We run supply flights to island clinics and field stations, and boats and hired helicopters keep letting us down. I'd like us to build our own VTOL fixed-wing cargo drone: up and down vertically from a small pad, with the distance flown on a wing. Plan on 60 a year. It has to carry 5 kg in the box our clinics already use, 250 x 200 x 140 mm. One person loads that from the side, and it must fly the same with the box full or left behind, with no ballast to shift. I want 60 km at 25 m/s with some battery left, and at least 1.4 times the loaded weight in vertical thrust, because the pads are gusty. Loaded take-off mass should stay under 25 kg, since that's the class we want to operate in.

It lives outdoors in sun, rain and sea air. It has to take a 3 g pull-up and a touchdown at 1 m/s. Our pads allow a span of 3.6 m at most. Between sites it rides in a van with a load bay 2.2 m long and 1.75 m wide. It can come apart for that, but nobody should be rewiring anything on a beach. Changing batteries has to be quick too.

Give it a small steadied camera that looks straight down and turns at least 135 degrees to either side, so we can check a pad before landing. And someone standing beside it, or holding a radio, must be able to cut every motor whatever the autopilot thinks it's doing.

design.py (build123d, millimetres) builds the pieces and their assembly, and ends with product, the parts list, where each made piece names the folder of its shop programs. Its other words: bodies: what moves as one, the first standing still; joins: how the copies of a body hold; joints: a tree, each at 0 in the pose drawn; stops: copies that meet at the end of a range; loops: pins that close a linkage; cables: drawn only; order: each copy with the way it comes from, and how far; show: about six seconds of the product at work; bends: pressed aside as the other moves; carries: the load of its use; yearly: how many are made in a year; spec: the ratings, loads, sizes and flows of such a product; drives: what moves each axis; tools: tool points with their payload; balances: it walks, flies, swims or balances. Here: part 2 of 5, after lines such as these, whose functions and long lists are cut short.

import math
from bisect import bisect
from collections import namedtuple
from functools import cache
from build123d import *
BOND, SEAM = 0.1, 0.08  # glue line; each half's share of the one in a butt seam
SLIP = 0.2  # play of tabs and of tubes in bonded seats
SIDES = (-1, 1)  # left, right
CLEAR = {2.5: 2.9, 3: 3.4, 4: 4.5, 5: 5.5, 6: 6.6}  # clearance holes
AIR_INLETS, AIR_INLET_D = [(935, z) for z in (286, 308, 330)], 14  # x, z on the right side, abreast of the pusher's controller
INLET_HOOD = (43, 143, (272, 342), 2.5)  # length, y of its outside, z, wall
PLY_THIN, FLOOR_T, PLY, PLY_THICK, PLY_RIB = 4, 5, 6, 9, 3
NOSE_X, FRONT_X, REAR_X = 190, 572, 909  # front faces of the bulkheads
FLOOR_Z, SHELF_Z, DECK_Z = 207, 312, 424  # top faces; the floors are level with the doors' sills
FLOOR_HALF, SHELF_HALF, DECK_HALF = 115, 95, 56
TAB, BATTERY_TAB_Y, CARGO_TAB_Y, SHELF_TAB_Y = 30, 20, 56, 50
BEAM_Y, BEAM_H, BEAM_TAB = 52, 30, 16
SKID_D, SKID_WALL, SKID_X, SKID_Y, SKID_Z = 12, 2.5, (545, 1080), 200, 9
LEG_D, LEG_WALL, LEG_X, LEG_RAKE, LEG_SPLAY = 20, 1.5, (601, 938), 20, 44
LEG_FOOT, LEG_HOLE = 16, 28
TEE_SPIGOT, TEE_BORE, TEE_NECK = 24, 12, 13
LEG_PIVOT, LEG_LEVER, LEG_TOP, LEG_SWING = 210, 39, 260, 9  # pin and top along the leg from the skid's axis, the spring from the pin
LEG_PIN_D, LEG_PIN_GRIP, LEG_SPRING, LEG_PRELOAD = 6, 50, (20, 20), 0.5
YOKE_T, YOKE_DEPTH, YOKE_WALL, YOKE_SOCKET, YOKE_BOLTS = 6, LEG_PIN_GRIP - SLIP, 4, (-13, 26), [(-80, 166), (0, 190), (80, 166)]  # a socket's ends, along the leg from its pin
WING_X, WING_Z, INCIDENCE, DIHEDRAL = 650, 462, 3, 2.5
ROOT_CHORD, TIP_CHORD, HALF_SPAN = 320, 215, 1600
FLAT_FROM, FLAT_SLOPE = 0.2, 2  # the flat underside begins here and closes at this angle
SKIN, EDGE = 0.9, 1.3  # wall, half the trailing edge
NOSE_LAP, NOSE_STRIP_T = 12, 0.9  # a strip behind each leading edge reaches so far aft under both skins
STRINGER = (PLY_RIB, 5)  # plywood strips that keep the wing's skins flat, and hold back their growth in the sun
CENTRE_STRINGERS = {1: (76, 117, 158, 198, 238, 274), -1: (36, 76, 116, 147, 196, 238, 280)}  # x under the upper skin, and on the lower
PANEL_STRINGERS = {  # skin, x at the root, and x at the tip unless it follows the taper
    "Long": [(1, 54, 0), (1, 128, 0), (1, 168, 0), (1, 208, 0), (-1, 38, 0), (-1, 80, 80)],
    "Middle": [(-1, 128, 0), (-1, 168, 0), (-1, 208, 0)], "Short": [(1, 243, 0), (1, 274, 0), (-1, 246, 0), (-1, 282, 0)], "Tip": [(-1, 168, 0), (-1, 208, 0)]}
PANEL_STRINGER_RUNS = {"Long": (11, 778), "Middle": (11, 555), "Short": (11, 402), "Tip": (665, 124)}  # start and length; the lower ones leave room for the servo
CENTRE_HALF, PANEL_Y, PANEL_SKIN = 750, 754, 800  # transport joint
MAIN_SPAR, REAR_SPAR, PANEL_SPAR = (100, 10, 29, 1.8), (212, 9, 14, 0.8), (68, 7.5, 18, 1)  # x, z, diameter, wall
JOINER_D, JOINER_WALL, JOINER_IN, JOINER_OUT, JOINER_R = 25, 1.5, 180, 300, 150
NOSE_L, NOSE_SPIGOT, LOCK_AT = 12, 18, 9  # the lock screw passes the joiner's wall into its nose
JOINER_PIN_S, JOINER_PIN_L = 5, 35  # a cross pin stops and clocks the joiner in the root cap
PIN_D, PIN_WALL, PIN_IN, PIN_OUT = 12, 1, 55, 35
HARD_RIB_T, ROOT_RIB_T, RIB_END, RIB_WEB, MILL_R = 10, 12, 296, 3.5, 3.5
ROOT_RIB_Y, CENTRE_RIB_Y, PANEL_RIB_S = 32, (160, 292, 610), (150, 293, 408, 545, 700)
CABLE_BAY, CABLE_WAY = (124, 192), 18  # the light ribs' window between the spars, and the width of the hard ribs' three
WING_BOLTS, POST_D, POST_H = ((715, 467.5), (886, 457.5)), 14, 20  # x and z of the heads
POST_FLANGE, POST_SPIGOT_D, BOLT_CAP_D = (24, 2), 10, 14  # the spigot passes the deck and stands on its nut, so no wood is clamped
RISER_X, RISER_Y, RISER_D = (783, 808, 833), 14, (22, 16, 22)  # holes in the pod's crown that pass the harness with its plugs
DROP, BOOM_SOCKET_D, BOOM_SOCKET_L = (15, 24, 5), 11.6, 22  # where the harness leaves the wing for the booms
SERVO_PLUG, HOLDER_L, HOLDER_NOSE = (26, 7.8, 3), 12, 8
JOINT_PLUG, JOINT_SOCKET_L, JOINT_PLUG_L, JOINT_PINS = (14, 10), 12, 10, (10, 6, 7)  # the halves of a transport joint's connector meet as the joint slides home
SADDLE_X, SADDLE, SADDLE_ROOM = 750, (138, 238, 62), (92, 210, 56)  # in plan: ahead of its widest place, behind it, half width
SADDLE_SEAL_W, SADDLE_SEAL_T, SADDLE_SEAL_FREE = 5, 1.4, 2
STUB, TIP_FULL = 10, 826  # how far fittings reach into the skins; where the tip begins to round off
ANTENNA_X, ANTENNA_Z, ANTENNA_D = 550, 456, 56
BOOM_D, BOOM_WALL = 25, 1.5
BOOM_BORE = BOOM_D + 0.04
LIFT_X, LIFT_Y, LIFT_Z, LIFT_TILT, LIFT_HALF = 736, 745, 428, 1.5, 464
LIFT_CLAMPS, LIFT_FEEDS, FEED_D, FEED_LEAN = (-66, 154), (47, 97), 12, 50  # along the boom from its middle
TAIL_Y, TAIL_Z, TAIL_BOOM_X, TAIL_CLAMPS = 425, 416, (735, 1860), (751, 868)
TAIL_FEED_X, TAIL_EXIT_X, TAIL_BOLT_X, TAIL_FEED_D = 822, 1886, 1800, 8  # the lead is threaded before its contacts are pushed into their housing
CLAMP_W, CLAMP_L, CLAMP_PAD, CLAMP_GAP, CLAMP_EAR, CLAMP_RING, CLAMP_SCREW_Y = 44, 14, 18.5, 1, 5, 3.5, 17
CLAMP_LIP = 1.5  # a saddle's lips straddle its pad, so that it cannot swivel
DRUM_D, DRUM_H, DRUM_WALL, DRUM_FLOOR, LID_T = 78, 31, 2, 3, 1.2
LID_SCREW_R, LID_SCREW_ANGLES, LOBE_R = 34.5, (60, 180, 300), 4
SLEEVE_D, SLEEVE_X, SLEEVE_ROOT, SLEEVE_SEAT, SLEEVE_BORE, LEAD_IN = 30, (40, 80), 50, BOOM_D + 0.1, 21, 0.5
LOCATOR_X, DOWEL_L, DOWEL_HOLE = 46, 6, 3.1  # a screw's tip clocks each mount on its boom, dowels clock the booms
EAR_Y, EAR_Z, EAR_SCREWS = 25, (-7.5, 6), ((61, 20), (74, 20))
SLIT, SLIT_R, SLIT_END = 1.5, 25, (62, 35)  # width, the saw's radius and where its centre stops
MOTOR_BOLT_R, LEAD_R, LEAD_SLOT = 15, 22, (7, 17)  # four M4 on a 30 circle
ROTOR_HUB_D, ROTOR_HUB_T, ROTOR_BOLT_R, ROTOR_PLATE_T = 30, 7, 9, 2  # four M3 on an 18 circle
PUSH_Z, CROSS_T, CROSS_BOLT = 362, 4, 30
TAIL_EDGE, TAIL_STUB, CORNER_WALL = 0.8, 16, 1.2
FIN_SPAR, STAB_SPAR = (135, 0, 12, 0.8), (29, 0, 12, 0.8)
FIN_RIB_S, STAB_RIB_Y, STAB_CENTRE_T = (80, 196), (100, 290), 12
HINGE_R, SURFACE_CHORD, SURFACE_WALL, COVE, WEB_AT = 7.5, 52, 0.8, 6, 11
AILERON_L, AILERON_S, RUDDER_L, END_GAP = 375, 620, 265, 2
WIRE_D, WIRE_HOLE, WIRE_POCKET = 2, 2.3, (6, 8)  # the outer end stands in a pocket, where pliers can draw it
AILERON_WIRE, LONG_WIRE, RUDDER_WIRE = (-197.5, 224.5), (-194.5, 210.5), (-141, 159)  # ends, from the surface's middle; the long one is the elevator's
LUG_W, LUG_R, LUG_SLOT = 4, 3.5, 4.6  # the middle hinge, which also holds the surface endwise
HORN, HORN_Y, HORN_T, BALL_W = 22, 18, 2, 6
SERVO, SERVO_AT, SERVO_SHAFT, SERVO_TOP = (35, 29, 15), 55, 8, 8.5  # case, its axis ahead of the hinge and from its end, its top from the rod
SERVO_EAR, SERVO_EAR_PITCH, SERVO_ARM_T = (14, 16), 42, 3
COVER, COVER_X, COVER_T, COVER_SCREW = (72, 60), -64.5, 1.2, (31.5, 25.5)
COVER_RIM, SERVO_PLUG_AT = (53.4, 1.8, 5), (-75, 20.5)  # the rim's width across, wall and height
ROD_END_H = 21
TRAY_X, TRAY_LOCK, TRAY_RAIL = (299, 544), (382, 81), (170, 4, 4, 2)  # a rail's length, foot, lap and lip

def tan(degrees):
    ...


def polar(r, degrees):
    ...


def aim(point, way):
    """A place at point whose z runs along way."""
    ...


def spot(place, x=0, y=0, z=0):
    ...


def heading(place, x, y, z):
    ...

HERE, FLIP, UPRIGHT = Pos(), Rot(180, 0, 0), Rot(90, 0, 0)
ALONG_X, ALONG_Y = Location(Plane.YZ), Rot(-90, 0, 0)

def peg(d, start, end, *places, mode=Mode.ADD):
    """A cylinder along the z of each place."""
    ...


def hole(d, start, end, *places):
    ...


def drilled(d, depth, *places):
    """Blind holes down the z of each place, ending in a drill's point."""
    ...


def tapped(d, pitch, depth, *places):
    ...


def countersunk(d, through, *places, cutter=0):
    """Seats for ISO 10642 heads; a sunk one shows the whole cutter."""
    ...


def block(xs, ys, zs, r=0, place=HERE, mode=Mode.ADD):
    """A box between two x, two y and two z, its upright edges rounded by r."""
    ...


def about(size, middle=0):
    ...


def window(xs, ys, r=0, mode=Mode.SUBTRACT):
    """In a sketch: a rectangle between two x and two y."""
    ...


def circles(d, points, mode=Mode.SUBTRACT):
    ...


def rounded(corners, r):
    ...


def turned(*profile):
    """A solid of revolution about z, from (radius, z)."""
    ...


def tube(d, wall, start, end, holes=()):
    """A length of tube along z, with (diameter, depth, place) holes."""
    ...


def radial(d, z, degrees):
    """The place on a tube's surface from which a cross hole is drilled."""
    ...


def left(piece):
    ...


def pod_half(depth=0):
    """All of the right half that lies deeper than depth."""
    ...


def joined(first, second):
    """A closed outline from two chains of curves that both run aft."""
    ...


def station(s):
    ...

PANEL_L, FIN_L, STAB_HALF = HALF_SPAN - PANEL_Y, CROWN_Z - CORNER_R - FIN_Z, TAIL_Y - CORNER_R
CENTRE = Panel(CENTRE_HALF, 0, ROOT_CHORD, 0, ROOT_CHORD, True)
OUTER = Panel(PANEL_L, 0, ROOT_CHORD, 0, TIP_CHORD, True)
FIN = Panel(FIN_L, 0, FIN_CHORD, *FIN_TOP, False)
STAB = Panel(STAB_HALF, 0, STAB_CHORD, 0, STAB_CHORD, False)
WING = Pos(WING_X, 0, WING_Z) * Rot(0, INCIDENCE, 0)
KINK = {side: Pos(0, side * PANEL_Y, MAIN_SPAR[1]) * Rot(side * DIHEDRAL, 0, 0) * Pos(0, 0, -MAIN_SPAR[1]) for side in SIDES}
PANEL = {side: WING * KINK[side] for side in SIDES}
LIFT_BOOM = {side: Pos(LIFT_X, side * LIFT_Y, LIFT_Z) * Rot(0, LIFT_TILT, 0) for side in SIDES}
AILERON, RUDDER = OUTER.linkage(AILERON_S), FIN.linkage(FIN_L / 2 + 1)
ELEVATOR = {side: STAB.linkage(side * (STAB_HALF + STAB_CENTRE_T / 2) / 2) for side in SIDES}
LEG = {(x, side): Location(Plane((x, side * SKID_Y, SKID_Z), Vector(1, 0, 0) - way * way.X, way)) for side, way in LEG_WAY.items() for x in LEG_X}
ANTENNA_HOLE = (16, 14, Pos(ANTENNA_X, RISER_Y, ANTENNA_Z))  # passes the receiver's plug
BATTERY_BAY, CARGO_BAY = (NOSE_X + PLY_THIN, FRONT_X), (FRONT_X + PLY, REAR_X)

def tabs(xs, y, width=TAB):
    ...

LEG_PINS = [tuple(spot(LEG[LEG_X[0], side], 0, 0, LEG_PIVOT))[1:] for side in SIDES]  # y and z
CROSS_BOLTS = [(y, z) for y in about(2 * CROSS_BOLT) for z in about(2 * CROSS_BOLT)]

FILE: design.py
@cache
def make_tray_rail():
    """Laps the tray's edge, which lies along y; both ends are flared."""
    (length, foot, lap, lip), room = TRAY_RAIL, PLY_THIN + 2 * SLIP
    with BuildPart() as rail:
        block((-2 * SLIP - foot, lap), about(length), (0, room + lip))
        block((-2 * SLIP, lap), about(length), (0, room), mode=Mode.SUBTRACT)
        for end in rail.faces().filter_by(Plane.XZ):
            mouth = Pos(lap, end.center().Y, 0) * Rot(-math.copysign(90, end.center().Y), 0, 0)
            add(mouth * Solid.make_loft([Pos(0, 0, z) * Wire.make_rect(2 * (lap + 2 * SLIP + flare), 2 * (room + flare)) for z, flare in ((-3, 0), (0, 1))]), mode=Mode.SUBTRACT)
    return rail.part


WING_POSTS = [(x, side * ROOT_RIB_Y) for side in SIDES for x, _ in WING_BOLTS]


def make_wing_deck():
    front, back = CARGO_BAY
    with BuildPart() as deck:
        with BuildSketch():
            window(CARGO_BAY, about(2 * DECK_HALF), mode=Mode.ADD)
            tabs((front - PLY, back + PLY), 0, 2 * TAB)
            window((front + 14, WING_BOLTS[0][0] - 24), about(80), 16)
            window((WING_BOLTS[0][0] + 24, WING_BOLTS[1][0] - 24), about(80), 16)
            circles(POST_SPIGOT_D + SLIP, WING_POSTS)
        extrude(amount=PLY_THICK)
    return deck.part


@cache
def make_deck_beam():
    front, back = CARGO_BAY
    with BuildPart() as beam:
        with BuildSketch():
            window(CARGO_BAY, about(BEAM_H), mode=Mode.ADD)
            tabs((front - PLY, back + PLY), 0, BEAM_TAB)
            circles(BEAM_H / 2, [(x, 0) for x in range(front + 30, back - 40, 30) if all(abs(x - bolt) > 20 for bolt, _ in WING_BOLTS)])
        extrude(amount=PLY)
    return beam.part


@cache
def make_wing_post():
    r, bore, flange, spigot = POST_D / 2, CLEAR[6] / 2, POST_FLANGE[0] / 2, POST_SPIGOT_D / 2
    return turned((bore, -PLY_THICK), (spigot - 0.5, -PLY_THICK), (spigot, 0.5 - PLY_THICK), (spigot, 0), (flange, 0), (flange, POST_FLANGE[1]),
                  (r, POST_FLANGE[1]), (r, POST_H - 0.5), (r - 0.5, POST_H), (bore, POST_H))


def saddle_ring(outside):
    """The right half of a ring round the room in the saddle, up to the wing's chord."""
    with BuildPart() as ring:
        with BuildSketch(Plane.XY.offset(DECK_Z)):
            for (ahead, behind, half), mode in ((outside, Mode.ADD), (SADDLE_ROOM, Mode.SUBTRACT)):
                with BuildLine():
                    EllipticalCenterArc((SADDLE_X, 0), behind, half, start_angle=0, arc_size=90)
                    EllipticalCenterArc((SADDLE_X, 0), ahead, half, start_angle=90, arc_size=90)
                    Line((SADDLE_X - ahead, 0), (SADDLE_X + behind, 0))
                make_face(mode=mode)
        extrude(amount=WING_Z - DECK_Z)
        split(bisect_by=Plane(WING * Pos(0, 0, -1)), keep=Keep.BOTTOM)
    return ring.part


SEAL_RING = [size + SADDLE_SEAL_W for size in SADDLE_ROOM]


def make_wing_saddle():
    """Fairs the pod's crown into the wing's underside; the seal lies on its inner edge."""
    nose = SADDLE_X - SADDLE[0] - 2
    with BuildPart() as saddle:
        add(saddle_ring(SADDLE))
        add(WING * CENTRE.body(-10, 100, -SADDLE_SEAL_T), mode=Mode.SUBTRACT)
        with BuildSketch(Plane.XZ):
            Polygon((nose, WING_Z - 9), (WING_X + 2, WING_Z - 1), (WING_X + 2, WING_Z + 20), (nose, WING_Z + 20), align=None)
        extrude(amount=100, both=True, mode=Mode.SUBTRACT)
        add(pod_half(-BOND), mode=Mode.SUBTRACT)
        mirror(about=Plane.XZ)
    return saddle.part


def make_saddle_seal():
    """Keeps rain from the holes in the crown; drawn at its free thickness, into the wing that squeezes it."""
    with BuildPart() as seal:
        add(saddle_ring(SEAL_RING))
        add(WING * CENTRE.body(-10, 100, -SADDLE_SEAL_T), mode=Mode.INTERSECT)
        add(WING * CENTRE.body(-10, 100, SADDLE_SEAL_FREE - SADDLE_SEAL_T), mode=Mode.SUBTRACT)
        mirror(about=Plane.XZ)
    return seal.part


def make_inlet_hood():
    """Keeps rain from the cooling inlets; it is open below."""
    x, (length, out, (low, top), wall) = AIR_INLETS[0][0], INLET_HOOD
    with BuildPart() as hood:
        block(about(length, x), (100, out), (low, top))
        block(about(length - 2 * wall, x), (99, out - wall), (low - 1, top - wall), mode=Mode.SUBTRACT)
        add(pod_half(-BOND), mode=Mode.SUBTRACT)
    return hood.part


def make_antenna_pad():
    with BuildPart() as pad:
        peg(ANTENNA_D + 2, DECK_Z, ANTENNA_Z, Pos(ANTENNA_X, 0))
        split(bisect_by=Plane.XZ, keep=Keep.BOTTOM)
        add(pod_half(-BOND), mode=Mode.SUBTRACT)
        mirror(about=Plane.XZ)
        hole(ANTENNA_HOLE[0], 0, -ANTENNA_HOLE[1], ANTENNA_HOLE[2])
    return pad.part


# ---------------------------------------------------------------- Legs and skids

ALONG_SKID = aim((0, 0, 0), heading(LEG[LEG_X[0], 1].inverse(), 1, 0, 0))  # the skid's way and the pin's, seen from a leg


def spring_seat(leg, side):
    """Under a leg's inner end; z points to the leg."""
    return leg * Pos(0, -side * (LEG_D / 2 - LEG_PRELOAD + LEG_SPRING[1]), LEG_PIVOT + LEG_LEVER) * Rot(-side * 90, 0, 0)


def leg_fan(d, levers):
    """The room that the right front leg sweeps as it swings, between places along it from its pin."""
    def slot(lever):
        swing = lever * tan(LEG_SWING) * heading(ALONG_SKID, 0, 0, 1).X
        return Pos(0, -swing / 2, LEG_PIVOT + lever) * SlotOverall(d + abs(swing) + 0.1, d, rotation=90, mode=Mode.PRIVATE).wire()
    return LEG[LEG_X[0], 1] * Solid.make_loft([slot(lever) for lever in levers], True)


@cache
def make_leg_yoke():
    """Bolted to a bulkhead; drawn at the front one. Each leg swings in a fan-shaped socket, whose flanks stop it at both ends of its travel."""
    leg, face, front, (y, z) = LEG[LEG_X[0], 1], FRONT_X - YOKE_T, FRONT_X - YOKE_DEPTH, LEG_PINS[1]
    seat, pin, cup, top = spring_seat(leg, 1), ALONG_X * Pos(y, z), LEG_SPRING[0] + 4, FLOOR_Z - FLOOR_T - 3
    socket = leg_fan(LEG_D + 2 * YOKE_WALL, (YOKE_SOCKET[0], 0, YOKE_SOCKET[1]))
    bore = leg_fan(LEG_D + 0.3, (-45, 0, LEG_TOP - LEG_PIVOT + 4))
    with BuildPart() as yoke:
        with BuildSketch(Plane.YZ.offset(face)):
            add(rounded([(-y, z - 20), (y, z - 20), (89, z + 3), (89, z + 20), (58, z + 20), (16, top), (-16, top), (-58, z + 20), (-89, z + 20), (-89, z + 3)], 6))
        extrude(amount=YOKE_T)
        add(socket)
        peg(LEG_PIN_D + 12, front, face, pin)
        peg(cup + 5, -5, LEG_SPRING[1] - 7, seat)
        block((front + 8, face), (0, y), (z - 20, z - 15))  # tie
        block((front + 12, face), (0, 3), (z - 16, z + 16))  # post under the springs
        block((front + 12, face), (0, 15), (z + 10, z + 16))  # strut from the springs to the plate
        with BuildSketch(Plane.YZ.offset(front + 12)):  # wall from the sockets to the springs' cups
            Polygon((0, z - 16), (y, z - 16), (y, z), (y - 20, z + 20), (0, z + 16), align=None)
        extrude(amount=9)
        with BuildSketch(Plane.YZ.offset(front + 22)):  # web from the socket to the plate
            add(rounded([(y + 4, z + 4), (y - 16, z + 23), (y - 23, z + 16), (y - 3, z - 3)], 2))
        extrude(amount=face - front - 22)
        add(bore, mode=Mode.SUBTRACT)
        hole(LEG_SPRING[0] + 2 * SLIP, 0, 2, seat)
        hole(cup, 2, 50, seat)  # the spring has room to bulge
        hole(LEG_PIN_D + SLIP, front, FRONT_X, pin)
        add(pin * Pos(0, 0, front) * turned((0, 0), (LEG_PIN_D / 2 + 1, 0), (LEG_PIN_D / 2, 1), (0, 1)), mode=Mode.SUBTRACT)
        split(bisect_by=Plane.XZ, keep=Keep.BOTTOM)
        mirror(about=Plane.XZ)
        hole(CLEAR[5], face, FRONT_X, *(ALONG_X * Pos(*p) for p in YOKE_BOLTS))
    return yoke.part


LEG_PIN_HOLE = (LEG_PIN_D + 0.1, 30, Pos(0, 0, LEG_PIVOT) * ALONG_SKID * Pos(0, 0, 14))
SKID_HOLE = (SKID_D + SLIP, 32, ALONG_SKID * Pos(0, 0, 14))
TEE_SPIGOT_D = LEG_D - 2 * LEG_WALL - SLIP


@cache
def make_leg():
    return tube(LEG_D, LEG_WALL, LEG_FOOT, LEG_TOP, [LEG_PIN_HOLE])


@cache
def make_skid():
    return tube(SKID_D, SKID_WALL, *SKID_X)


@cache
def make_skid_tee():
    """Its spigot runs up the leg, along z; the skid passes through its ball."""
    r, spigot, top = LEG_D / 2, TEE_SPIGOT_D / 2, LEG_FOOT + TEE_SPIGOT
    with BuildPart() as tee:
        with BuildSketch(Plane.XZ):
            with BuildLine():
                ball = CenterArc((0, 0), SKID_Z, -90, 90)
                Polyline(ball @ 1, (r, TEE_NECK), (r, LEG_FOOT), (spigot, LEG_FOOT), (spigot, top - 1), (spigot - 1, top), (0, top), ball @ 0)
            make_face()
        revolve(axis=Axis.Z)
        drilled(TEE_BORE, TEE_SPIGOT, Pos(0, 0, top))
        hole(SKID_HOLE[0], 0, -SKID_HOLE[1], SKID_HOLE[2])
    return tee.part


# ---------------------------------------------------------------- Centre wing

def spar_holes(*spars):
    for x, z, d, _ in spars:
        circles(d + SLIP, [(x, z)])


def rib_outline(panel, s, end, windows, spars, stringers=(), nose=NOSE_LAP + SLIP):
    """It begins behind the nose strip; each stringer lies in a notch, which a collar backs."""
    width, height = STRINGER
    notches = [Pos(place.position.X, place.position.Z) * Rot(0, 0, math.degrees(math.atan2(-heading(place, 0, 0, 1).X, heading(place, 0, 0, 1).Z))) for place in stringers]
    with BuildSketch() as outline:
        add(Face(panel.section(s, SKIN + BOND)))
        window((end, end + 200), (-50, 50))
        window(about(100, panel.edges(s)[0] + nose - 50), (-50, 50))
        for xs in windows:
            opening = panel.lightening(s, xs)
            add(opening - [notch * rounded([(-7, 0), (7, 0), (4, height + 3), (-4, height + 3)], 1) for notch in notches] if notches else opening, mode=Mode.SUBTRACT)
        for notch in notches:
            with Locations(notch):
                window(about(width + 3 * SLIP), (-2, height + SLIP))
        spar_holes(*spars)
    return outline.sketch


@cache
def make_stringer(length):
    """Stands on edge on a skin, along x."""
    with BuildPart() as stringer:
        with BuildSketch():
            window((0, length), (0, STRINGER[1]), mode=Mode.ADD)
        extrude(amount=STRINGER[0])
    return stringer.part


def nose_strip(panel, start, end):
    """Backs the seam of a leading edge."""
    with BuildPart() as strip:
        add(panel.nose_part(start, end, SKIN + BOND))
        add(panel.body(start - 1, end + 1, SKIN + BOND + NOSE_STRIP_T), mode=Mode.SUBTRACT)
    return strip.part


CENTRE_STRIP, PANEL_STRIP = about(2 * LIFT_Y - 16), (STUB + SLIP, PANEL_SKIN - STUB - SLIP)
STRINGER_BAYS = {  # between the hard ribs, which they space
    "Root": about(2 * ROOT_RIB_Y - ROOT_RIB_T - 2 * BOND), "Inner": (ROOT_RIB_Y + ROOT_RIB_T / 2 + BOND, TAIL_Y - HARD_RIB_T / 2 - BOND),
    "Outer": (TAIL_Y + HARD_RIB_T / 2 + BOND, LIFT_Y - HARD_RIB_T / 2 - BOND)}
STRINGER_L = {**{name: round(end - start, 1) for name, (start, end) in STRINGER_BAYS.items()}, **{name: run[1] for name, run in PANEL_STRINGER_RUNS.items()}}


def make_centre_nose_strip():
    return nose_strip(CENTRE, *CENTRE_STRIP)


@cache
def make_right_nose_strip():
    return nose_strip(OUTER, *PANEL_STRIP)


def make_left_nose_strip():
    return left(make_right_nose_strip())


def on_rib(place):
    """A place of the aircraft, seen in the plane of a centre rib; its y points up."""
    local = WING.inverse() * place
    way = heading(local, 1, 0, 0)
    return Pos(local.position.X, local.position.Z) * Rot(0, 0, math.degrees(math.atan2(way.Z, way.X)))


POST_TOP = DECK_Z + POST_H
ROOT_PADS = [on_rib(Pos(x, 0, POST_TOP)) for x, _ in WING_BOLTS]
ROOT_SEATS = [on_rib(Pos(x, 0, z)) for x, z in WING_BOLTS]
TAIL_PADS = [on_rib(Pos(x, 0, TAIL_Z + CLAMP_PAD)) for x in TAIL_CLAMPS]
LIFT_PADS = [on_rib(LIFT_BOOM[1] * Pos(x, 0, CLAMP_PAD)) for x in LIFT_CLAMPS]
PAD_SLOT, PAD_FLARE, CLAMP_THREAD = 34, 20, 12
CABLE_WAYS = [about(CABLE_WAY, x - WING_X) for x in RISER_X]  # the posts between them carry the booms' moments to the main spar


def edge_holes(pads, thickness=HARD_RIB_T):
    """Where a hard rib is drilled from below."""
    return [pad * Pos(0, 0, thickness / 2) * Rot(90, 0, 0) for pad in pads]


@cache
def hard_rib_outline(kind):
    """A rib with two pads that reach out through the lower skin."""
    pads, windows = {"root": (ROOT_PADS, [(16, 48)]), "tail": (TAIL_PADS, [(16, 80), (236, 268)]), "lift": (LIFT_PADS, [(38, 80)])}[kind]
    with BuildSketch() as outline:
        add(rib_outline(CENTRE, 0, RIB_END, [], [], nose=0 if kind == "lift" else NOSE_LAP + SLIP))
        for pad in pads:
            rise = -pad.position.Y - 1.5
            with Locations(pad):
                Polygon((-CLAMP_L / 2, 0), (CLAMP_L / 2, 0), (CLAMP_L / 2 + rise * tan(PAD_FLARE), rise), (-CLAMP_L / 2 - rise * tan(PAD_FLARE), rise), align=None)
            roots = [v for v in outline.vertices() if abs(v.X - pad.position.X) < PAD_SLOT / 2 and pad.position.Y + 1 < v.Y < -2.5]
            fillet(roots, MILL_R - 0.3)
        for seat in ROOT_SEATS if kind == "root" else []:
            with Locations(seat):
                window(about(18), (0, 40), MILL_R)
        for xs in (*windows, *CABLE_WAYS):
            add(CENTRE.lightening(0, xs), mode=Mode.SUBTRACT)
        spar_holes(MAIN_SPAR, REAR_SPAR)
    return outline.sketch


def spar_lead_ins(thickness):
    for x, z, d, _ in (MAIN_SPAR, REAR_SPAR):
        r = (d + SLIP) / 2
        add(Pos(x, z, thickness) * turned((0, -LEAD_IN), (r, -LEAD_IN), (r + LEAD_IN, 0), (0, 0)), mode=Mode.SUBTRACT)


@cache
def make_root_rib():
    with BuildPart() as rib:
        extrude(hard_rib_outline("root"), ROOT_RIB_T, dir=(0, 0, 1))
        hole(CLEAR[6], 0, -40, *edge_holes(ROOT_PADS, ROOT_RIB_T))
        spar_lead_ins(ROOT_RIB_T)
    return rib.part


@cache
def make_tail_boom_rib():
    with BuildPart() as rib:
        extrude(hard_rib_outline("tail"), HARD_RIB_T, dir=(0, 0, 1))
        tapped(5, 0.8, CLAMP_THREAD, *edge_holes(TAIL_PADS))
        spar_lead_ins(HARD_RIB_T)
    return rib.part


SPAR_DOWEL_Z = MAIN_SPAR[1] + MAIN_SPAR[2] / 2 - MAIN_SPAR[3] + SLIP  # its tip ends in the spar's wall
SPAR_DOWEL_HOLE = (DOWEL_HOLE, DOWEL_L + 4, Pos(MAIN_SPAR[0], SPAR_DOWEL_Z + DOWEL_L + 1, HARD_RIB_T / 2) * ALONG_Y)


@cache
def make_lift_boom_rib():
    """A dowel places it on the main spar and clocks that; the stringers place the other hard ribs from here."""
    with BuildPart() as rib:
        extrude(hard_rib_outline("lift"), HARD_RIB_T, dir=(0, 0, 1))
        tapped(5, 0.8, CLAMP_THREAD, *edge_holes(LIFT_PADS))
        hole(SPAR_DOWEL_HOLE[0], 0, -SPAR_DOWEL_HOLE[1], SPAR_DOWEL_HOLE[2])
        spar_lead_ins(HARD_RIB_T)
    return rib.part


def light_rib(panel, s, end, windows, spars, stringers=()):
    with BuildPart() as rib:
        extrude(rib_outline(panel, s, end, windows, spars, stringers), PLY_RIB, dir=(0, 0, 1))
    return rib.part


@cache
def make_centre_rib():
    stringers = [CENTRE.stringer(0, side, x) for side, xs in CENTRE_STRINGERS.items() for x in xs]
    return light_rib(CENTRE, 0, RIB_END, [(18, 68), CABLE_BAY], [MAIN_SPAR, REAR_SPAR], stringers)


LOCK_Y = PANEL_Y - JOINER_IN + LOCK_AT
MAIN_SPAR_HOLES = [(d, 5, radial(MAIN_SPAR[2], side * y, angle)) for d, y, angle in ((CLEAR[6], LOCK_Y, 90), (DOWEL_HOLE, LIFT_Y, -90)) for side in SIDES]


def make_main_spar():
    return tube(*MAIN_SPAR[2:], -CENTRE_HALF, CENTRE_HALF, MAIN_SPAR_HOLES)


def make_rear_spar():
    return tube(*REAR_SPAR[2:], -CENTRE_HALF, CENTRE_HALF)


def opening(x, y, length, width, r=3, turn=0):
    """A routed window: (place, length, width, corner radius)."""
    return Pos(x, y) * Rot(0, 0, turn), length, width, r


def servo_opening(linkage):
    middle = spot(linkage, COVER_X, 0, -HINGE_R)
    way = heading(linkage, 1, 0, 0)
    return opening(middle.X, middle.Y, COVER[0] + 0.6, COVER[1] + 0.6, 4.3, math.degrees(math.atan2(way.Y, way.X)))


def wing_x(x, z=POST_TOP):
    return spot(WING.inverse(), x, 0, z).X


LIFT_DROP_Y, TAIL_DROP_Y = LIFT_Y - 26, TAIL_Y - 26  # where the harness leaves the wing
CENTRE_LOWER_OPENINGS = [opening(wing_x(RISER_X[1]), 0, 72, 48)] + [cut for side in SIDES for cut in (
    *(opening(pad.position.X, side * y, PAD_SLOT, t + 5) for y, t, pads in ((ROOT_RIB_Y, ROOT_RIB_T, ROOT_PADS), (TAIL_Y, HARD_RIB_T, TAIL_PADS)) for pad in pads),
    *(opening(pad.position.X + 1, side * (LIFT_Y + 5), PAD_SLOT - 4, HARD_RIB_T + 12) for pad in LIFT_PADS),
    *(opening(wing_x(LIFT_X + x), side * LIFT_DROP_Y, *DROP) for x in LIFT_FEEDS),
    opening(wing_x(RISER_X[1]), side * TAIL_DROP_Y, 12, 12, 5),
    opening(MAIN_SPAR[0], side * LOCK_Y, 12, 12, 5))]
BOLT_CAP_X = [spot(WING.inverse(), x, 0, z + 12).X for x, z in WING_BOLTS]
CENTRE_UPPER_OPENINGS = [opening(x, side * ROOT_RIB_Y, BOLT_CAP_D, BOLT_CAP_D, BOLT_CAP_D / 2 - 0.2) for side in SIDES for x in BOLT_CAP_X]


def routed_skin(panel, side, start, end, openings=()):
    with BuildPart() as skin:
        add(panel.skin(side, start, end))
        split(bisect_by=Plane((0, 0, side * SEAM), z_dir=(0, 0, side)))
        if openings:
            with BuildSketch() as cuts:
                for place, length, width, r in openings:
                    with Locations(place):
                        RectangleRounded(length, width, r)
            extrude(cuts.sketch, 50, both=True, mode=Mode.SUBTRACT)
    return skin.part


def make_centre_upper_skin():
    return routed_skin(CENTRE, 1, -CENTRE_HALF, CENTRE_HALF, CENTRE_UPPER_OPENINGS)


def make_centre_lower_skin():
    return routed_skin(CENTRE, -1, -CENTRE_HALF, CENTRE_HALF, CENTRE_LOWER_OPENINGS)


# ---------------------------------------------------------------- Outer panels, drawn for the right side

AILERON_ENDS = about(AILERON_L + 2 * END_GAP)
NOTCH_MIDDLE = spot(AILERON, 50 - COVE, AILERON_ENDS[0] + 250)
AILERON_OPENING = opening(NOTCH_MIDDLE.X, NOTCH_MIDDLE.Y - 1, 100, 500, 2.5, OUTER.sweep)
PANEL_UPPER_OPENINGS, PANEL_LOWER_OPENINGS = [AILERON_OPENING], [AILERON_OPENING, servo_opening(AILERON)]
JOINER_SPAR = (*MAIN_SPAR[:2], JOINER_D, JOINER_WALL)
JOINER_BEND = JOINER_R * tan(DIHEDRAL / 2)
REAR_PIN = KINK[1].inverse() * Pos(REAR_SPAR[0], PANEL_Y, REAR_SPAR[1]) * ALONG_Y


@cache
def make_right_upper_skin():
    return routed_skin(OUTER, 1, 0, PANEL_SKIN, PANEL_UPPER_OPENINGS)


@cache
def make_right_lower_skin():
    return routed_skin(OUTER, -1, 0, PANEL_SKIN, PANEL_LOWER_OPENINGS)


def make_left_upper_skin():
    return left(make_right_upper_skin())


def make_left_lower_skin():
    return left(make_right_lower_skin())


def panel_rib(number):
    s = PANEL_RIB_S[number - 1] + PLY_RIB / 2  # cut to its outer, smaller face
    before_aileron = s < spot(AILERON, 0, AILERON_ENDS[0]).Y
    end = OUTER.edges(s)[1] - 22 if before_aileron else OUTER.hinge(s, WEB_AT + PLY_RIB + SLIP)
    on_joiner = s < JOINER_OUT
    stringers = [OUTER.stringer(s, *line) for name, (start, length) in PANEL_STRINGER_RUNS.items() if start < s < start + length for line in PANEL_STRINGERS[name]]
    return light_rib(OUTER, s, end, [(18, 50), (CABLE_BAY[0] - 4 if on_joiner else 86, 0.6 * OUTER.edges(s)[1])], [PANEL_SPAR] + [JOINER_SPAR] * on_joiner, stringers)


@cache
def make_panel_rib_a():
    return panel_rib(1)


@cache
def make_panel_rib_b():
    return panel_rib(2)


@cache
def make_panel_rib_c():
    return panel_rib(3)


@cache
def make_panel_rib_d():
    return panel_rib(4)


@cache
def make_panel_rib_e():
    return panel_rib(5)


@cache
def make_panel_spar():
    return tube(*PANEL_SPAR[2:], 0, PANEL_SKIN)


JOINER_PIN = Rot(DIHEDRAL, 0, 0) * Pos(0, JOINER_PIN_S) * ALONG_X
JOINER_HOLES = [(CLEAR[5], 5, Pos(0, LOCK_AT - JOINER_IN, -JOINER_D / 2) * FLIP), (DOWEL_HOLE, JOINER_D + 3, JOINER_PIN * Pos(0, 0, JOINER_D / 2))]


@cache
def make_joiner():
    """Kinked by the dihedral: straight in the main spar, rising in the panel."""
    out = Vector(0, *polar(1, DIHEDRAL))
    with BuildPart() as joiner:
        with BuildLine() as path:
            FilletPolyline((0, -JOINER_IN, 0), (0, 0, 0), out * JOINER_OUT, radius=JOINER_R)
        with BuildSketch(Plane.XZ.offset(JOINER_IN)):
            Circle(JOINER_D / 2)
            Circle(JOINER_D / 2 - JOINER_WALL, mode=Mode.SUBTRACT)
        sweep(path=path.line)
        for d, depth, place in JOINER_HOLES:
            hole(d, 1, -depth, place)
    return joiner.part


NOSE_SPIGOT_D, NOSE_THREAD = JOINER_D - 2 * JOINER_WALL - 0.1, 15


@cache
def make_joiner_nose():
    """Leads the joiner into the spar, and takes the lock screw."""
    r, spigot = JOINER_D / 2, NOSE_SPIGOT_D / 2
    with BuildPart() as nose:
        add(turned((0, -NOSE_L), (r - 3, -NOSE_L), (r, 6 - NOSE_L), (r, 0), (spigot, 0), (spigot, NOSE_SPIGOT - 0.5), (spigot - 0.5, NOSE_SPIGOT), (0, NOSE_SPIGOT)))
        tapped(5, 0.8, NOSE_THREAD, radial(NOSE_SPIGOT_D, LOCK_AT, 90))
    return nose.part


@cache
def make_rear_pin():
    return tube(PIN_D, PIN_WALL, -PIN_IN, PIN_OUT)


def pockets(panel, s, windows, start, end, web=2, place=HERE):
    """Hollows a fitting along the span, from start to end."""
    for xs in windows:
        extrude(place * (station(start) * panel.lightening(s, xs, web)), end - start, dir=heading(place, 0, 1, 0), mode=Mode.SUBTRACT)


def wire_way(linkage, wire):
    """Where a hinge wire leaves through a fitting."""
    hole(WIRE_HOLE, 0, AILERON_L, linkage * ALONG_Y)
    hole(WIRE_POCKET[0], wire[1] - WIRE_POCKET[1], AILERON_L, linkage * ALONG_Y)


def along_span(spar):
    return Pos(spar[0], 0, spar[1]) * ALONG_Y


def on_flank(x, y, above=0):
    """A place on the centre wing's flat underside."""
    return WING * Pos(x, y, above - CENTRE.flat(0, x)) * Rot(0, -FLAT_SLOPE, 0)


def joint_seat(place, ys):
    """For half of a transport joint's connector, along y."""
    block(about(JOINT_PLUG[0] + SLIP), about(JOINT_PLUG[1] + SLIP), ys, 2, place * ALONG_Y, Mode.SUBTRACT)


PLUG_X = wing_x(RISER_X[1])
PANEL_JOINT = {side: on_flank(PLUG_X, side * CENTRE_HALF, SKIN + RIB_WEB + 2 * BOND + JOINT_PLUG[1] / 2) for side in SIDES}  # in the end rib's window

@cache
def make_right_root_cap():
    """The wedge between the centre wing and the panel; it holds joiner, spar, rear pin and the aileron's plug."""
    with BuildPart() as cap:
        add(OUTER.body(-BOND - 1, STUB, SKIN + BOND))
        block((RIB_END, ROOT_CHORD + 9), (-9, 20), (-20, 20), mode=Mode.SUBTRACT)
        extrude(station(-BOND) * Face(OUTER.section(0)), 10, dir=(0, -1, 0))
        split(bisect_by=Plane(KINK[1].inverse() * Pos(0, CENTRE_HALF + BOND) * ALONG_Y))
        peg(PIN_D + 4, 2, PIN_OUT + 2, REAR_PIN)
        pockets(OUTER, STUB, [(10, 55), (120, 146), (172, 198), (224, 275)], -12, STUB + 1, 1.4)
        joint_seat(PANEL[1].inverse() * PANEL_JOINT[1], (-1, 20))
        block(about(JOINER_PIN_L + 1, MAIN_SPAR[0]), (-12, JOINER_PIN_S + DOWEL_HOLE / 2), about(DOWEL_HOLE + BOND, MAIN_SPAR[1]), mode=Mode.SUBTRACT)
        hole(JOINER_D + 2 * SLIP, -12, 20, along_span(JOINER_SPAR))
        hole(PANEL_SPAR[2] + SLIP, 0, 20, along_span(PANEL_SPAR))
        hole(PIN_D + SLIP, -12, PIN_OUT, REAR_PIN)
    return cap.part


def make_left_root_cap():
    return left(make_right_root_cap())


@cache
def make_right_hinge_block():
    """Closes the wing at the aileron's root, and takes the end of the hinge wire."""
    inner = AILERON_ENDS[0]
    with BuildPart() as end:
        add(OUTER.body(PANEL_RIB_S[2], PANEL_RIB_S[3], SKIN + BOND))
        block((-WEB_AT - 8, SURFACE_CHORD - 18), (inner - STUB - 2, inner), (-20, 20), place=AILERON, mode=Mode.INTERSECT)
        hole(WIRE_HOLE, inner - STUB + 1, inner, AILERON * ALONG_Y)
    return end.part


def make_left_hinge_block():
    return left(make_right_hinge_block())


@cache
def make_right_wing_tip():
    def thinned(s, inset, share):
        """The section at s, shortened at both ends and thinned about its middle line."""
        nose, tail = OUTER.edges(s)
        middle = lambda x: 0.032 * (tail - nose) * math.sin(math.pi * (x - nose) / (tail - nose))
        squeeze = lambda x, z: (nose + inset + (x - nose) * (1 - 1.5 * inset / (tail - nose)), middle(x) + (z - middle(x)) * share)
        return station(s) * joined(*([[squeeze(*p) for p in curve] for curve in OUTER.curves(s, side)] for side in (1, -1)))

    inner = PANEL_SKIN - STUB
    with BuildPart() as tip:
        add(OUTER.body(inner, PANEL_SKIN + 1, SKIN + BOND))
        add(OUTER.body(PANEL_SKIN + BOND, TIP_FULL))
        add(Solid.make_loft([thinned(TIP_FULL + (PANEL_L - TIP_FULL) * out, inset, share) for out, inset, share in ((0, 0, 1), (0.4, 1, 0.92), (0.75, 4, 0.7), (1, 10, 0.35))]))
        block((-HINGE_R - 1, 80), (0, AILERON_ENDS[1]), (-30, 30), place=AILERON, mode=Mode.SUBTRACT)
        pockets(OUTER, TIP_FULL, [(10, 55), (81, OUTER.hinge(TIP_FULL, 12))], inner - 1, TIP_FULL + 4, 1)
        pockets(OUTER, TIP_FULL, [(45, 90)], PANEL_SKIN + 2, TIP_FULL + 4, 1)
        pockets(OUTER, TIP_FULL, [(18, 60), (62, OUTER.hinge(TIP_FULL, 20))], TIP_FULL, TIP_FULL + 13, 4)
        hole(PANEL_SPAR[2] + SLIP, inner, PANEL_SKIN, along_span(PANEL_SPAR))
        wire_way(AILERON, AILERON_WIRE)
    return tip.part


def make_left_wing_tip():
    return left(make_right_wing_tip())


def cove_web(ys, heights):
    """Closes the cove ahead of a control surface: x along the hinge, y up from the lower skin."""
    with BuildPart() as web:
        with BuildSketch():
            Polygon((ys[0], 0), (ys[1], 0), (ys[1], heights[1]), (ys[0], heights[0]), align=None)
        extrude(amount=PLY_RIB)
    return web.part


def web_room(panel, linkage, y):
    at = spot(linkage, -WEB_AT, y)
    return panel.height(at.Y, at.X, 1, SKIN + BOND) - panel.height(at.Y, at.X, -1, SKIN + BOND)


@cache
def make_aileron_web():
    ends = (AILERON_ENDS[0] + BOND, AILERON_ENDS[1] - 21)
    return cove_web(ends, [web_room(OUTER, AILERON, y) for y in ends])


# ---------------------------------------------------------------- Control surfaces and servos

WEDGE = math.degrees(math.asin((HINGE_R - TAIL_EDGE) / SURFACE_CHORD))  # half angle of a control surface
SERVO_Z = COVER_T + SERVO[2] / 2 - HINGE_R
SERVO_EARS = [SERVO_SHAFT - SERVO[0] / 2 + x for x in about(SERVO_EAR_PITCH)]
COVER_SCREWS = [Pos(COVER_X + sx * COVER_SCREW[0], sy * COVER_SCREW[1], -HINGE_R) * FLIP for sx in SIDES for sy in SIDES]
SERVO_PLACE = Pos(-SERVO_AT, HORN_Y, SERVO_Z)


def surface_section(depth):
    r = HINGE_R - depth
    end = SURFACE_CHORD if not depth else (r - 0.6) / math.sin(math.radians(WEDGE))
    half = r / math.cos(math.radians(WEDGE)) - end * tan(WEDGE)
    with BuildSketch() as section:
        with BuildLine():
            nose = CenterArc((0, 0), r, 90 - WEDGE, 180 + 2 * WEDGE)
            Polyline(nose @ 1, (end, -half), (end, half), nose @ 0)
        make_face()
    return section.sketch


def control_surface(length, cells):
    """Hollow, with ribs that run on the hinge wire, a slot for the middle hinge, and a forked horn on two ribs of its own."""
    pitch = (length - 2) / cells
    with BuildPart() as surface:
        extrude(Plane.XZ * surface_section(0), length / 2, both=True)
        for k in range(cells):
            extrude(station(2 - length / 2 + k * pitch) * surface_section(SURFACE_WALL), pitch - 2, dir=(0, 1, 0), mode=Mode.SUBTRACT)
        extrude(Plane.XZ * surface_section(0), LUG_SLOT / 2 + 2, both=True)
        block((-HINGE_R - 1, LUG_R + 1.5), about(LUG_SLOT), about(3 * HINGE_R), mode=Mode.SUBTRACT)
        for y in (HORN_Y - BALL_W / 2 - HORN_T, HORN_Y + BALL_W / 2):
            extrude(station(y) * surface_section(0), HORN_T, dir=(0, 1, 0))
            with BuildSketch(station(y)):
                with BuildLine():
                    eye = CenterArc((0, -HORN), 4.5, 155, 170)
                    Polyline(eye @ 1, (22, -4.2), (3, -6.6), eye @ 0)
                make_face()
                circles(3.1, [(0, -HORN)])
            extrude(amount=-HORN_T)
        hole(WIRE_HOLE, -length, length, ALONG_Y)
        hole(5, -length, length, Pos(13, 0) * ALONG_Y)  # lets the powder out
    return surface.part


@cache
def make_aileron():
    """The elevator halves have the same shape."""
    return control_surface(AILERON_L, 6)


@cache
def make_rudder():
    return control_surface(RUDDER_L, 4)


@cache
def make_hinge_lug():
    """Bonded to the web; it carries the wire in the middle of a surface."""
    foot = BOND - WEB_AT
    with BuildPart() as lug:
        block((foot, foot + 2), about(20), about(10))
        block((foot, 0), about(LUG_W), about(2 * LUG_R))
        peg(2 * LUG_R, *about(LUG_W), ALONG_Y)
        hole(WIRE_HOLE, -LUG_W, LUG_W, ALONG_Y)
    return lug.part


def hinge_wire(ends):
    with BuildPart() as wire:
        peg(WIRE_D, *ends)
    return wire.part


@cache
def make_aileron_hinge_wire():
    return hinge_wire(AILERON_WIRE)


@cache
def make_long_hinge_wire():
    return hinge_wire(LONG_WIRE)


@cache
def make_rudder_hinge_wire():
    return hinge_wire(RUDDER_WIRE)


@cache
def make_servo_frame():
    """Bonded inside the skin; the cover lies flush in it."""
    inside, seat = SKIN + BOND - HINGE_R, COVER_T - HINGE_R
    with BuildPart() as frame:
        block(about(COVER[0] + 10, COVER_X), about(COVER[1] + 10), (inside, seat + 1.5), 6)
        peg(7, seat, seat + 6.5, *(Pos(p.position.X, p.position.Y) for p in COVER_SCREWS))
        block(about(COVER[0] + 0.4, COVER_X), about(COVER[1] + 0.4), (inside - 1, seat), 4.2, mode=Mode.SUBTRACT)
        block(about(COVER_RIM[0] + 0.6, COVER_X), about(COVER_RIM[0] + 0.6), (inside, 9), 2, mode=Mode.SUBTRACT)
        hole(1.7, 0, -12, *COVER_SCREWS)
    return frame.part


@cache
def make_servo_cover():
    """The servo lies on it, screwed by its ears to two posts that a rim stiffens."""
    seat, ear, (rim, wall, height) = COVER_T - HINGE_R, HORN_Y - SERVO_EAR[1], COVER_RIM
    with BuildPart() as cover:
        block(about(COVER[0], COVER_X), about(COVER[1]), (-HINGE_R, seat), 4)
        block(about(rim, COVER_X), about(rim), (seat, seat + height), 2)
        block(about(rim - 2 * wall, COVER_X), about(rim - 2 * wall), (seat, seat + height), 1, mode=Mode.SUBTRACT)
        for x, side in zip(SERVO_EARS, SIDES):
            block(about(6.4, x - SERVO_AT), (ear - 9, ear), (seat, SERVO_Z + 4), 1)
            block((x - SERVO_AT, COVER_X + side * rim / 2), (ear - 9, ear), (seat, seat + height))
            hole(1.7, -SERVO_EAR[1], -SERVO_EAR[1] - 9, SERVO_PLACE * Pos(x, 0) * ALONG_Y)
        block(about(26, -SERVO_AT - 1), about(SERVO_ARM_T + 2, HORN_Y - (BALL_W + SERVO_ARM_T) / 2), (-9, 0), 1.5, mode=Mode.SUBTRACT)
        hole(2.4, 0, -2, *COVER_SCREWS)
    return cover.part


@cache
def make_servo_case():
    """15 mm class servo; its output is the y axis."""
    top, hub = -SERVO_TOP, -BALL_W / 2 - SERVO_ARM_T
    with BuildPart() as case:
        block((SERVO_SHAFT - SERVO[0], SERVO_SHAFT), about(SERVO[2]), (top - SERVO[1], top), 1.5, ALONG_Y)
        block(about(SERVO_EAR_PITCH + 7, SERVO_SHAFT - SERVO[0] / 2), about(SERVO[2] - 2), (-SERVO_EAR[1], -SERVO_EAR[0]), 1.5, ALONG_Y)
        peg(10, top, hub - 1.5, ALONG_Y)
        hole(5.05, top - 8, hub, ALONG_Y)
        hole(2.4, -20, 0, *(Pos(x, 0) * ALONG_Y for x in SERVO_EARS))
    return case.part


@cache
def make_servo_output():
    """Splined shaft with its aluminium arm and arm screw."""
    hub = -BALL_W / 2 - SERVO_ARM_T
    with BuildPart() as output:
        with BuildSketch(station(hub)):
            circles(9, [(0, 0)], Mode.ADD)
            circles(7, [(0, -HORN)], Mode.ADD)
            Polygon((-4.5, 0), (-3.5, -HORN), (3.5, -HORN), (4.5, 0), align=None)
            circles(3, [(0, -HORN)])
        extrude(amount=-SERVO_ARM_T)
        peg(8, hub - 1.45, hub, ALONG_Y)
        peg(5, -SERVO_TOP - 7.95, hub + SERVO_ARM_T + 1.5, ALONG_Y)
    return output.part


@cache
def make_rod_end_body():
    """Female rod end M3: the bore runs along y, the shank down z."""
    with BuildPart() as body:
        peg(12, -2.25, 2.25, ALONG_Y)
        peg(6.5, -ROD_END_H, -5.2)
        with BuildSketch(Plane.XY.offset(-ROD_END_H)):
            RegularPolygon(3.5, 6, major_radius=False)
        extrude(amount=3)
        hole(3, -ROD_END_H, 10 - ROD_END_H)
        Sphere(4, mode=Mode.SUBTRACT)
    return body.part


@cache
def make_rod_end_ball():
    with BuildPart() as ball:
        Sphere(3.97)
        Box(8, BALL_W, 8, mode=Mode.INTERSECT)
        hole(3, -BALL_W, BALL_W, ALONG_Y)
    return ball.part


# ---------------------------------------------------------------- Booms, clamps and motor mounts

CLAMP_SCREWS = [Pos(side * CLAMP_SCREW_Y, 0, CLAMP_L / 2) for side in SIDES]
DOWN = Rot(90, 0, 0)  # in a clamp's profile: the way that its screws come from
SADDLE_SCREW, SADDLE_SINK = Pos(0, BOOM_BORE / 2 + 0.2, CLAMP_L / 2) * DOWN, 12


def saddle_profile():
    with BuildSketch() as profile:
        window(about(CLAMP_W), (CLAMP_GAP / 2, CLAMP_PAD + CLAMP_LIP), mode=Mode.ADD)
        fillet(profile.vertices().group_by(Axis.Y)[-1], 2)
        Circle(BOOM_BORE / 2, mode=Mode.SUBTRACT)
    return profile.sketch


@cache
def make_clamp_saddle():
    """The upper half of a boom clamp, screwed to a pad of the wing. The boom runs along z."""
    with BuildPart() as saddle:
        extrude(saddle_profile(), CLAMP_L, dir=(0, 0, 1))
        block(about(HARD_RIB_T + SLIP), (CLAMP_PAD, CLAMP_PAD + CLAMP_LIP), (0, CLAMP_L), mode=Mode.SUBTRACT)
        hole(4, 0, -CLAMP_PAD - CLAMP_LIP, *(place * DOWN for place in CLAMP_SCREWS))
        countersunk(5, CLAMP_PAD, SADDLE_SCREW, cutter=SADDLE_SINK)
    return saddle.part


EAR_TOP = CLAMP_GAP / 2 + CLAMP_EAR
CAP_DOWEL = Pos(0, -BOOM_D / 2 - CLAMP_RING, CLAMP_L / 2) * DOWN  # locates and clocks the boom


def cap_profile():
    with BuildSketch() as profile:
        Circle(BOOM_D / 2 + CLAMP_RING)
        window(about(CLAMP_W), (-EAR_TOP, 0), mode=Mode.ADD)
        fillet([v for v in profile.vertices() if abs(v.Y + EAR_TOP) < 0.01 and abs(v.X) < CLAMP_W / 2 - 1], MILL_R)
        window(about(CLAMP_W), (-CLAMP_GAP / 2, BOOM_D))
        Circle(BOOM_BORE / 2, mode=Mode.SUBTRACT)
    return profile.sketch


@cache
def make_clamp_cap():
    with BuildPart() as cap:
        extrude(cap_profile(), CLAMP_L, dir=(0, 0, 1))
        hole(CLEAR[4], 0, BOOM_D, *(place * DOWN for place in CLAMP_SCREWS))
        hole(8, EAR_TOP, BOOM_D, *(place * DOWN for place in CLAMP_SCREWS))  # spot faces
        hole(DOWEL_HOLE, 0, -BOOM_D / 2, CAP_DOWEL)
    return cap.part


BOOM_END = LIFT_HALF - SLEEVE_X[0]


def clamp_dowel_holes(clamps):
    return [(DOWEL_HOLE, 4, radial(BOOM_D, x, -90)) for x in clamps]


def lift_boom_holes(side):
    """Two feeds on the inboard shoulder, and locating holes for the mounts and the clamps; a boom's y points up."""
    return ([(FEED_D, 7, radial(BOOM_D, x, 90 + side * FEED_LEAN)) for x in LIFT_FEEDS]
            + [(DOWEL_HOLE, 4, radial(BOOM_D, end * (LIFT_HALF - LOCATOR_X), 90)) for end in SIDES] + clamp_dowel_holes(LIFT_CLAMPS))


def make_left_lift_boom():
    return tube(BOOM_D, BOOM_WALL, -BOOM_END, BOOM_END, lift_boom_holes(-1))


def make_right_lift_boom():
    return tube(BOOM_D, BOOM_WALL, -BOOM_END, BOOM_END, lift_boom_holes(1))


TAIL_BOOM_HOLES = [(TAIL_FEED_D, 5, radial(BOOM_D, TAIL_FEED_X, 90)), (4.2, BOOM_D + 3, radial(BOOM_D, TAIL_BOLT_X, 0)), *clamp_dowel_holes(TAIL_CLAMPS)]


@cache
def make_tail_boom():
    return tube(BOOM_D, BOOM_WALL, *TAIL_BOOM_X, TAIL_BOOM_HOLES)


@cache
def make_plug_holder():
    """Bonded into the tail boom's end; its cone leads the boom into the fin's socket, and it holds the socket for the tail's leads."""
    r = (BOOM_D - 2 * BOOM_WALL - SLIP) / 2
    with BuildPart() as holder:
        add(turned((0, -HOLDER_L), (r - 1, -HOLDER_L), (r, 1 - HOLDER_L), (r, 0), (BOOM_D / 2 - BOND, 0), (BOOM_D / 2 - 3, HOLDER_NOSE), (0, HOLDER_NOSE)))
        joint_seat(UPRIGHT, (-HOLDER_L, HOLDER_NOSE))
    return holder.part


DRUM_TOP = DRUM_H / 2
LID_SCREWS = [polar(LID_SCREW_R, angle) for angle in LID_SCREW_ANGLES]
MOTOR_BOLTS = [polar(MOTOR_BOLT_R, 45 + 90 * k) for k in range(4)]
ROTOR_BOLTS = [polar(ROTOR_BOLT_R, 90 * k) for k in range(4)]
LID_THREAD = 7


@cache
def mount_plan():
    """The drum and the blank of its sleeve, from above."""
    with BuildSketch() as plan:
        Circle(DRUM_D / 2)
        window((0, SLEEVE_X[1]), (-DRUM_TOP, EAR_Y), mode=Mode.ADD)
        fillet([v for v in plan.vertices() if 20 < v.X < SLEEVE_X[0] and v.Y], 6.5)
    return plan.sketch


@cache
def mount_pocket():
    with BuildSketch() as pocket:
        Circle(DRUM_D / 2 - DRUM_WALL)
        circles(2 * LOBE_R, LID_SCREWS)
        fillet([v for v in pocket.vertices() if abs(v.Y) > 0.01 and abs(math.hypot(v.X, v.Y) + DRUM_WALL - DRUM_D / 2) < 0.01], 6.5)
    return pocket.sketch


def lead_slot():
    with BuildSketch() as slot:
        window(about(LEAD_SLOT[0], -LEAD_R), about(LEAD_SLOT[1]), 3.4, Mode.ADD)
    return slot.sketch


@cache
def sleeve_section():
    """The sleeve with its clamping ear, drawn in y and z."""
    with BuildSketch() as section:
        Circle(SLEEVE_D / 2)
        window((0, EAR_Y), EAR_Z, mode=Mode.ADD)
        fillet([v for v in section.vertices() if 0 < v.X < EAR_Y - 1 and v.Y], 5.2)
    return section.sketch


@cache
def make_motor_mount():
    """A drum for the speed controller, with the motor under it and a slit sleeve for the boom along x."""
    floor = DRUM_FLOOR - DRUM_TOP
    with BuildPart() as mount:
        extrude(mount_plan(), DRUM_TOP, both=True)
        with BuildSketch(Plane.YZ.offset(SLEEVE_ROOT)):
            Rectangle(DRUM_D, DRUM_D)
            add(sleeve_section(), mode=Mode.SUBTRACT)
        extrude(amount=SLEEVE_X[1], mode=Mode.SUBTRACT)
        extrude(Pos(0, 0, floor) * mount_pocket(), DRUM_H, dir=(0, 0, 1), mode=Mode.SUBTRACT)
        hole(SLEEVE_SEAT, *SLEEVE_X, ALONG_X)
        add(ALONG_X * Pos(0, 0, SLEEVE_X[1]) * turned((0, -LEAD_IN), (SLEEVE_SEAT / 2, -LEAD_IN), (SLEEVE_SEAT / 2 + LEAD_IN, 0), (0, 0)), mode=Mode.SUBTRACT)
        hole(SLEEVE_BORE, DRUM_D / 2 - 8, SLEEVE_X[0], ALONG_X)
        block((SLIT_END[0] - SLIT_R, SLEEVE_X[1] + 2 * SLIT_R), about(2 * SLIT_R, SLIT_END[1]), about(SLIT), SLIT_R - 0.001, mode=Mode.SUBTRACT)
        extrude(lead_slot(), DRUM_H, dir=(0, 0, -1), mode=Mode.SUBTRACT)
        hole(CLEAR[4], -DRUM_TOP, floor, *(Pos(*p) for p in MOTOR_BOLTS))
        tapped(3, 0.5, LID_THREAD, *(Pos(*p, DRUM_TOP) for p in LID_SCREWS))
        hole(CLEAR[4], 0, EAR_Z[1], *(Pos(*p) for p in EAR_SCREWS))
        hole(4, EAR_Z[0], 0, *(Pos(*p) for p in EAR_SCREWS))
        hole(3, BOOM_D / 2 - 2, DRUM_TOP, Pos(LOCATOR_X, 0))
    return mount.part


@cache
def make_mount_lid():
    with BuildPart() as lid:
        with BuildSketch():
            Circle(DRUM_D / 2)
            circles(CLEAR[3], LID_SCREWS)
        extrude(amount=LID_T)
    return lid.part


@cache
def make_rotor_plate():
    with BuildPart() as plate:
        with BuildSketch():
            Circle(ROTOR_HUB_D / 2 - 1)
            circles(CLEAR[3], ROTOR_BOLTS)
        extrude(amount=ROTOR_PLATE_T)
    return plate.part


def make_cross_plate():
    """Carries the pusher motor on the firewall."""
    with BuildPart() as plate:
        with BuildSketch() as outline:
            for angle in (45, -45):
                SlotCenterToCenter(2 * math.hypot(CROSS_BOLT, CROSS_BOLT), 17, rotation=angle)
            fillet(outline.vertices().sort_by_distance((0, 0, 0))[:4], 6)
            circles(CLEAR[4], CROSS_BOLTS)
        extrude(amount=CROSS_T)
        countersunk(4, CROSS_T, *(Pos(*p) * FLIP for p in MOTOR_BOLTS))
    return plate.part


# ---------------------------------------------------------------- Tail

FIN_OPENINGS, STAB_OPENINGS = [servo_opening(RUDDER)], [servo_opening(ELEVATOR[side]) for side in SIDES]
FIN_WINDOWS = {0: [(14, 124), (146, 233)], FIN_L: [(146, 244)]}
STAB_WINDOWS = [(40, 126)]


@cache
def make_fin_left_skin():
    return routed_skin(FIN, 1, 0, FIN_L - BOND)


@cache
def make_fin_right_skin():
    return routed_skin(FIN, -1, 0, FIN_L - BOND, FIN_OPENINGS)


def make_tailplane_upper_skin():
    return routed_skin(STAB, 1, BOND - STAB_HALF, STAB_HALF - BOND)


def make_tailplane_lower_skin():
    return routed_skin(STAB, -1, BOND - STAB_HALF, STAB_HALF - BOND, STAB_OPENINGS)


def fin_rib(middle):
    s = middle + PLY_RIB / 2
    nose = FIN.edges(s)[0]
    return light_rib(FIN, s, FIN.hinge(s - PLY_RIB, WEB_AT + PLY_RIB + BOND), [(nose + 17, FIN_SPAR[0] - 11), (FIN_SPAR[0] + 11, FIN.hinge(s, WEB_AT + 10))], [FIN_SPAR])


@cache
def make_lower_fin_rib():
    return fin_rib(FIN_RIB_S[0])


@cache
def make_upper_fin_rib():
    return fin_rib(FIN_RIB_S[1])


@cache
def make_tailplane_rib():
    return light_rib(STAB, 0, STAB.hinge(0, WEB_AT + PLY_RIB + 0.4), STAB_WINDOWS, [STAB_SPAR])


@cache
def make_fin_nose_strip():
    return nose_strip(FIN, TAIL_STUB + SLIP, FIN_L - TAIL_STUB - SLIP)


STAB_STRIP = (STAB_CENTRE_T / 2 + SLIP, STAB_HALF - TAIL_STUB - SLIP)


@cache
def make_tailplane_nose_strip():
    return nose_strip(STAB, *STAB_STRIP)
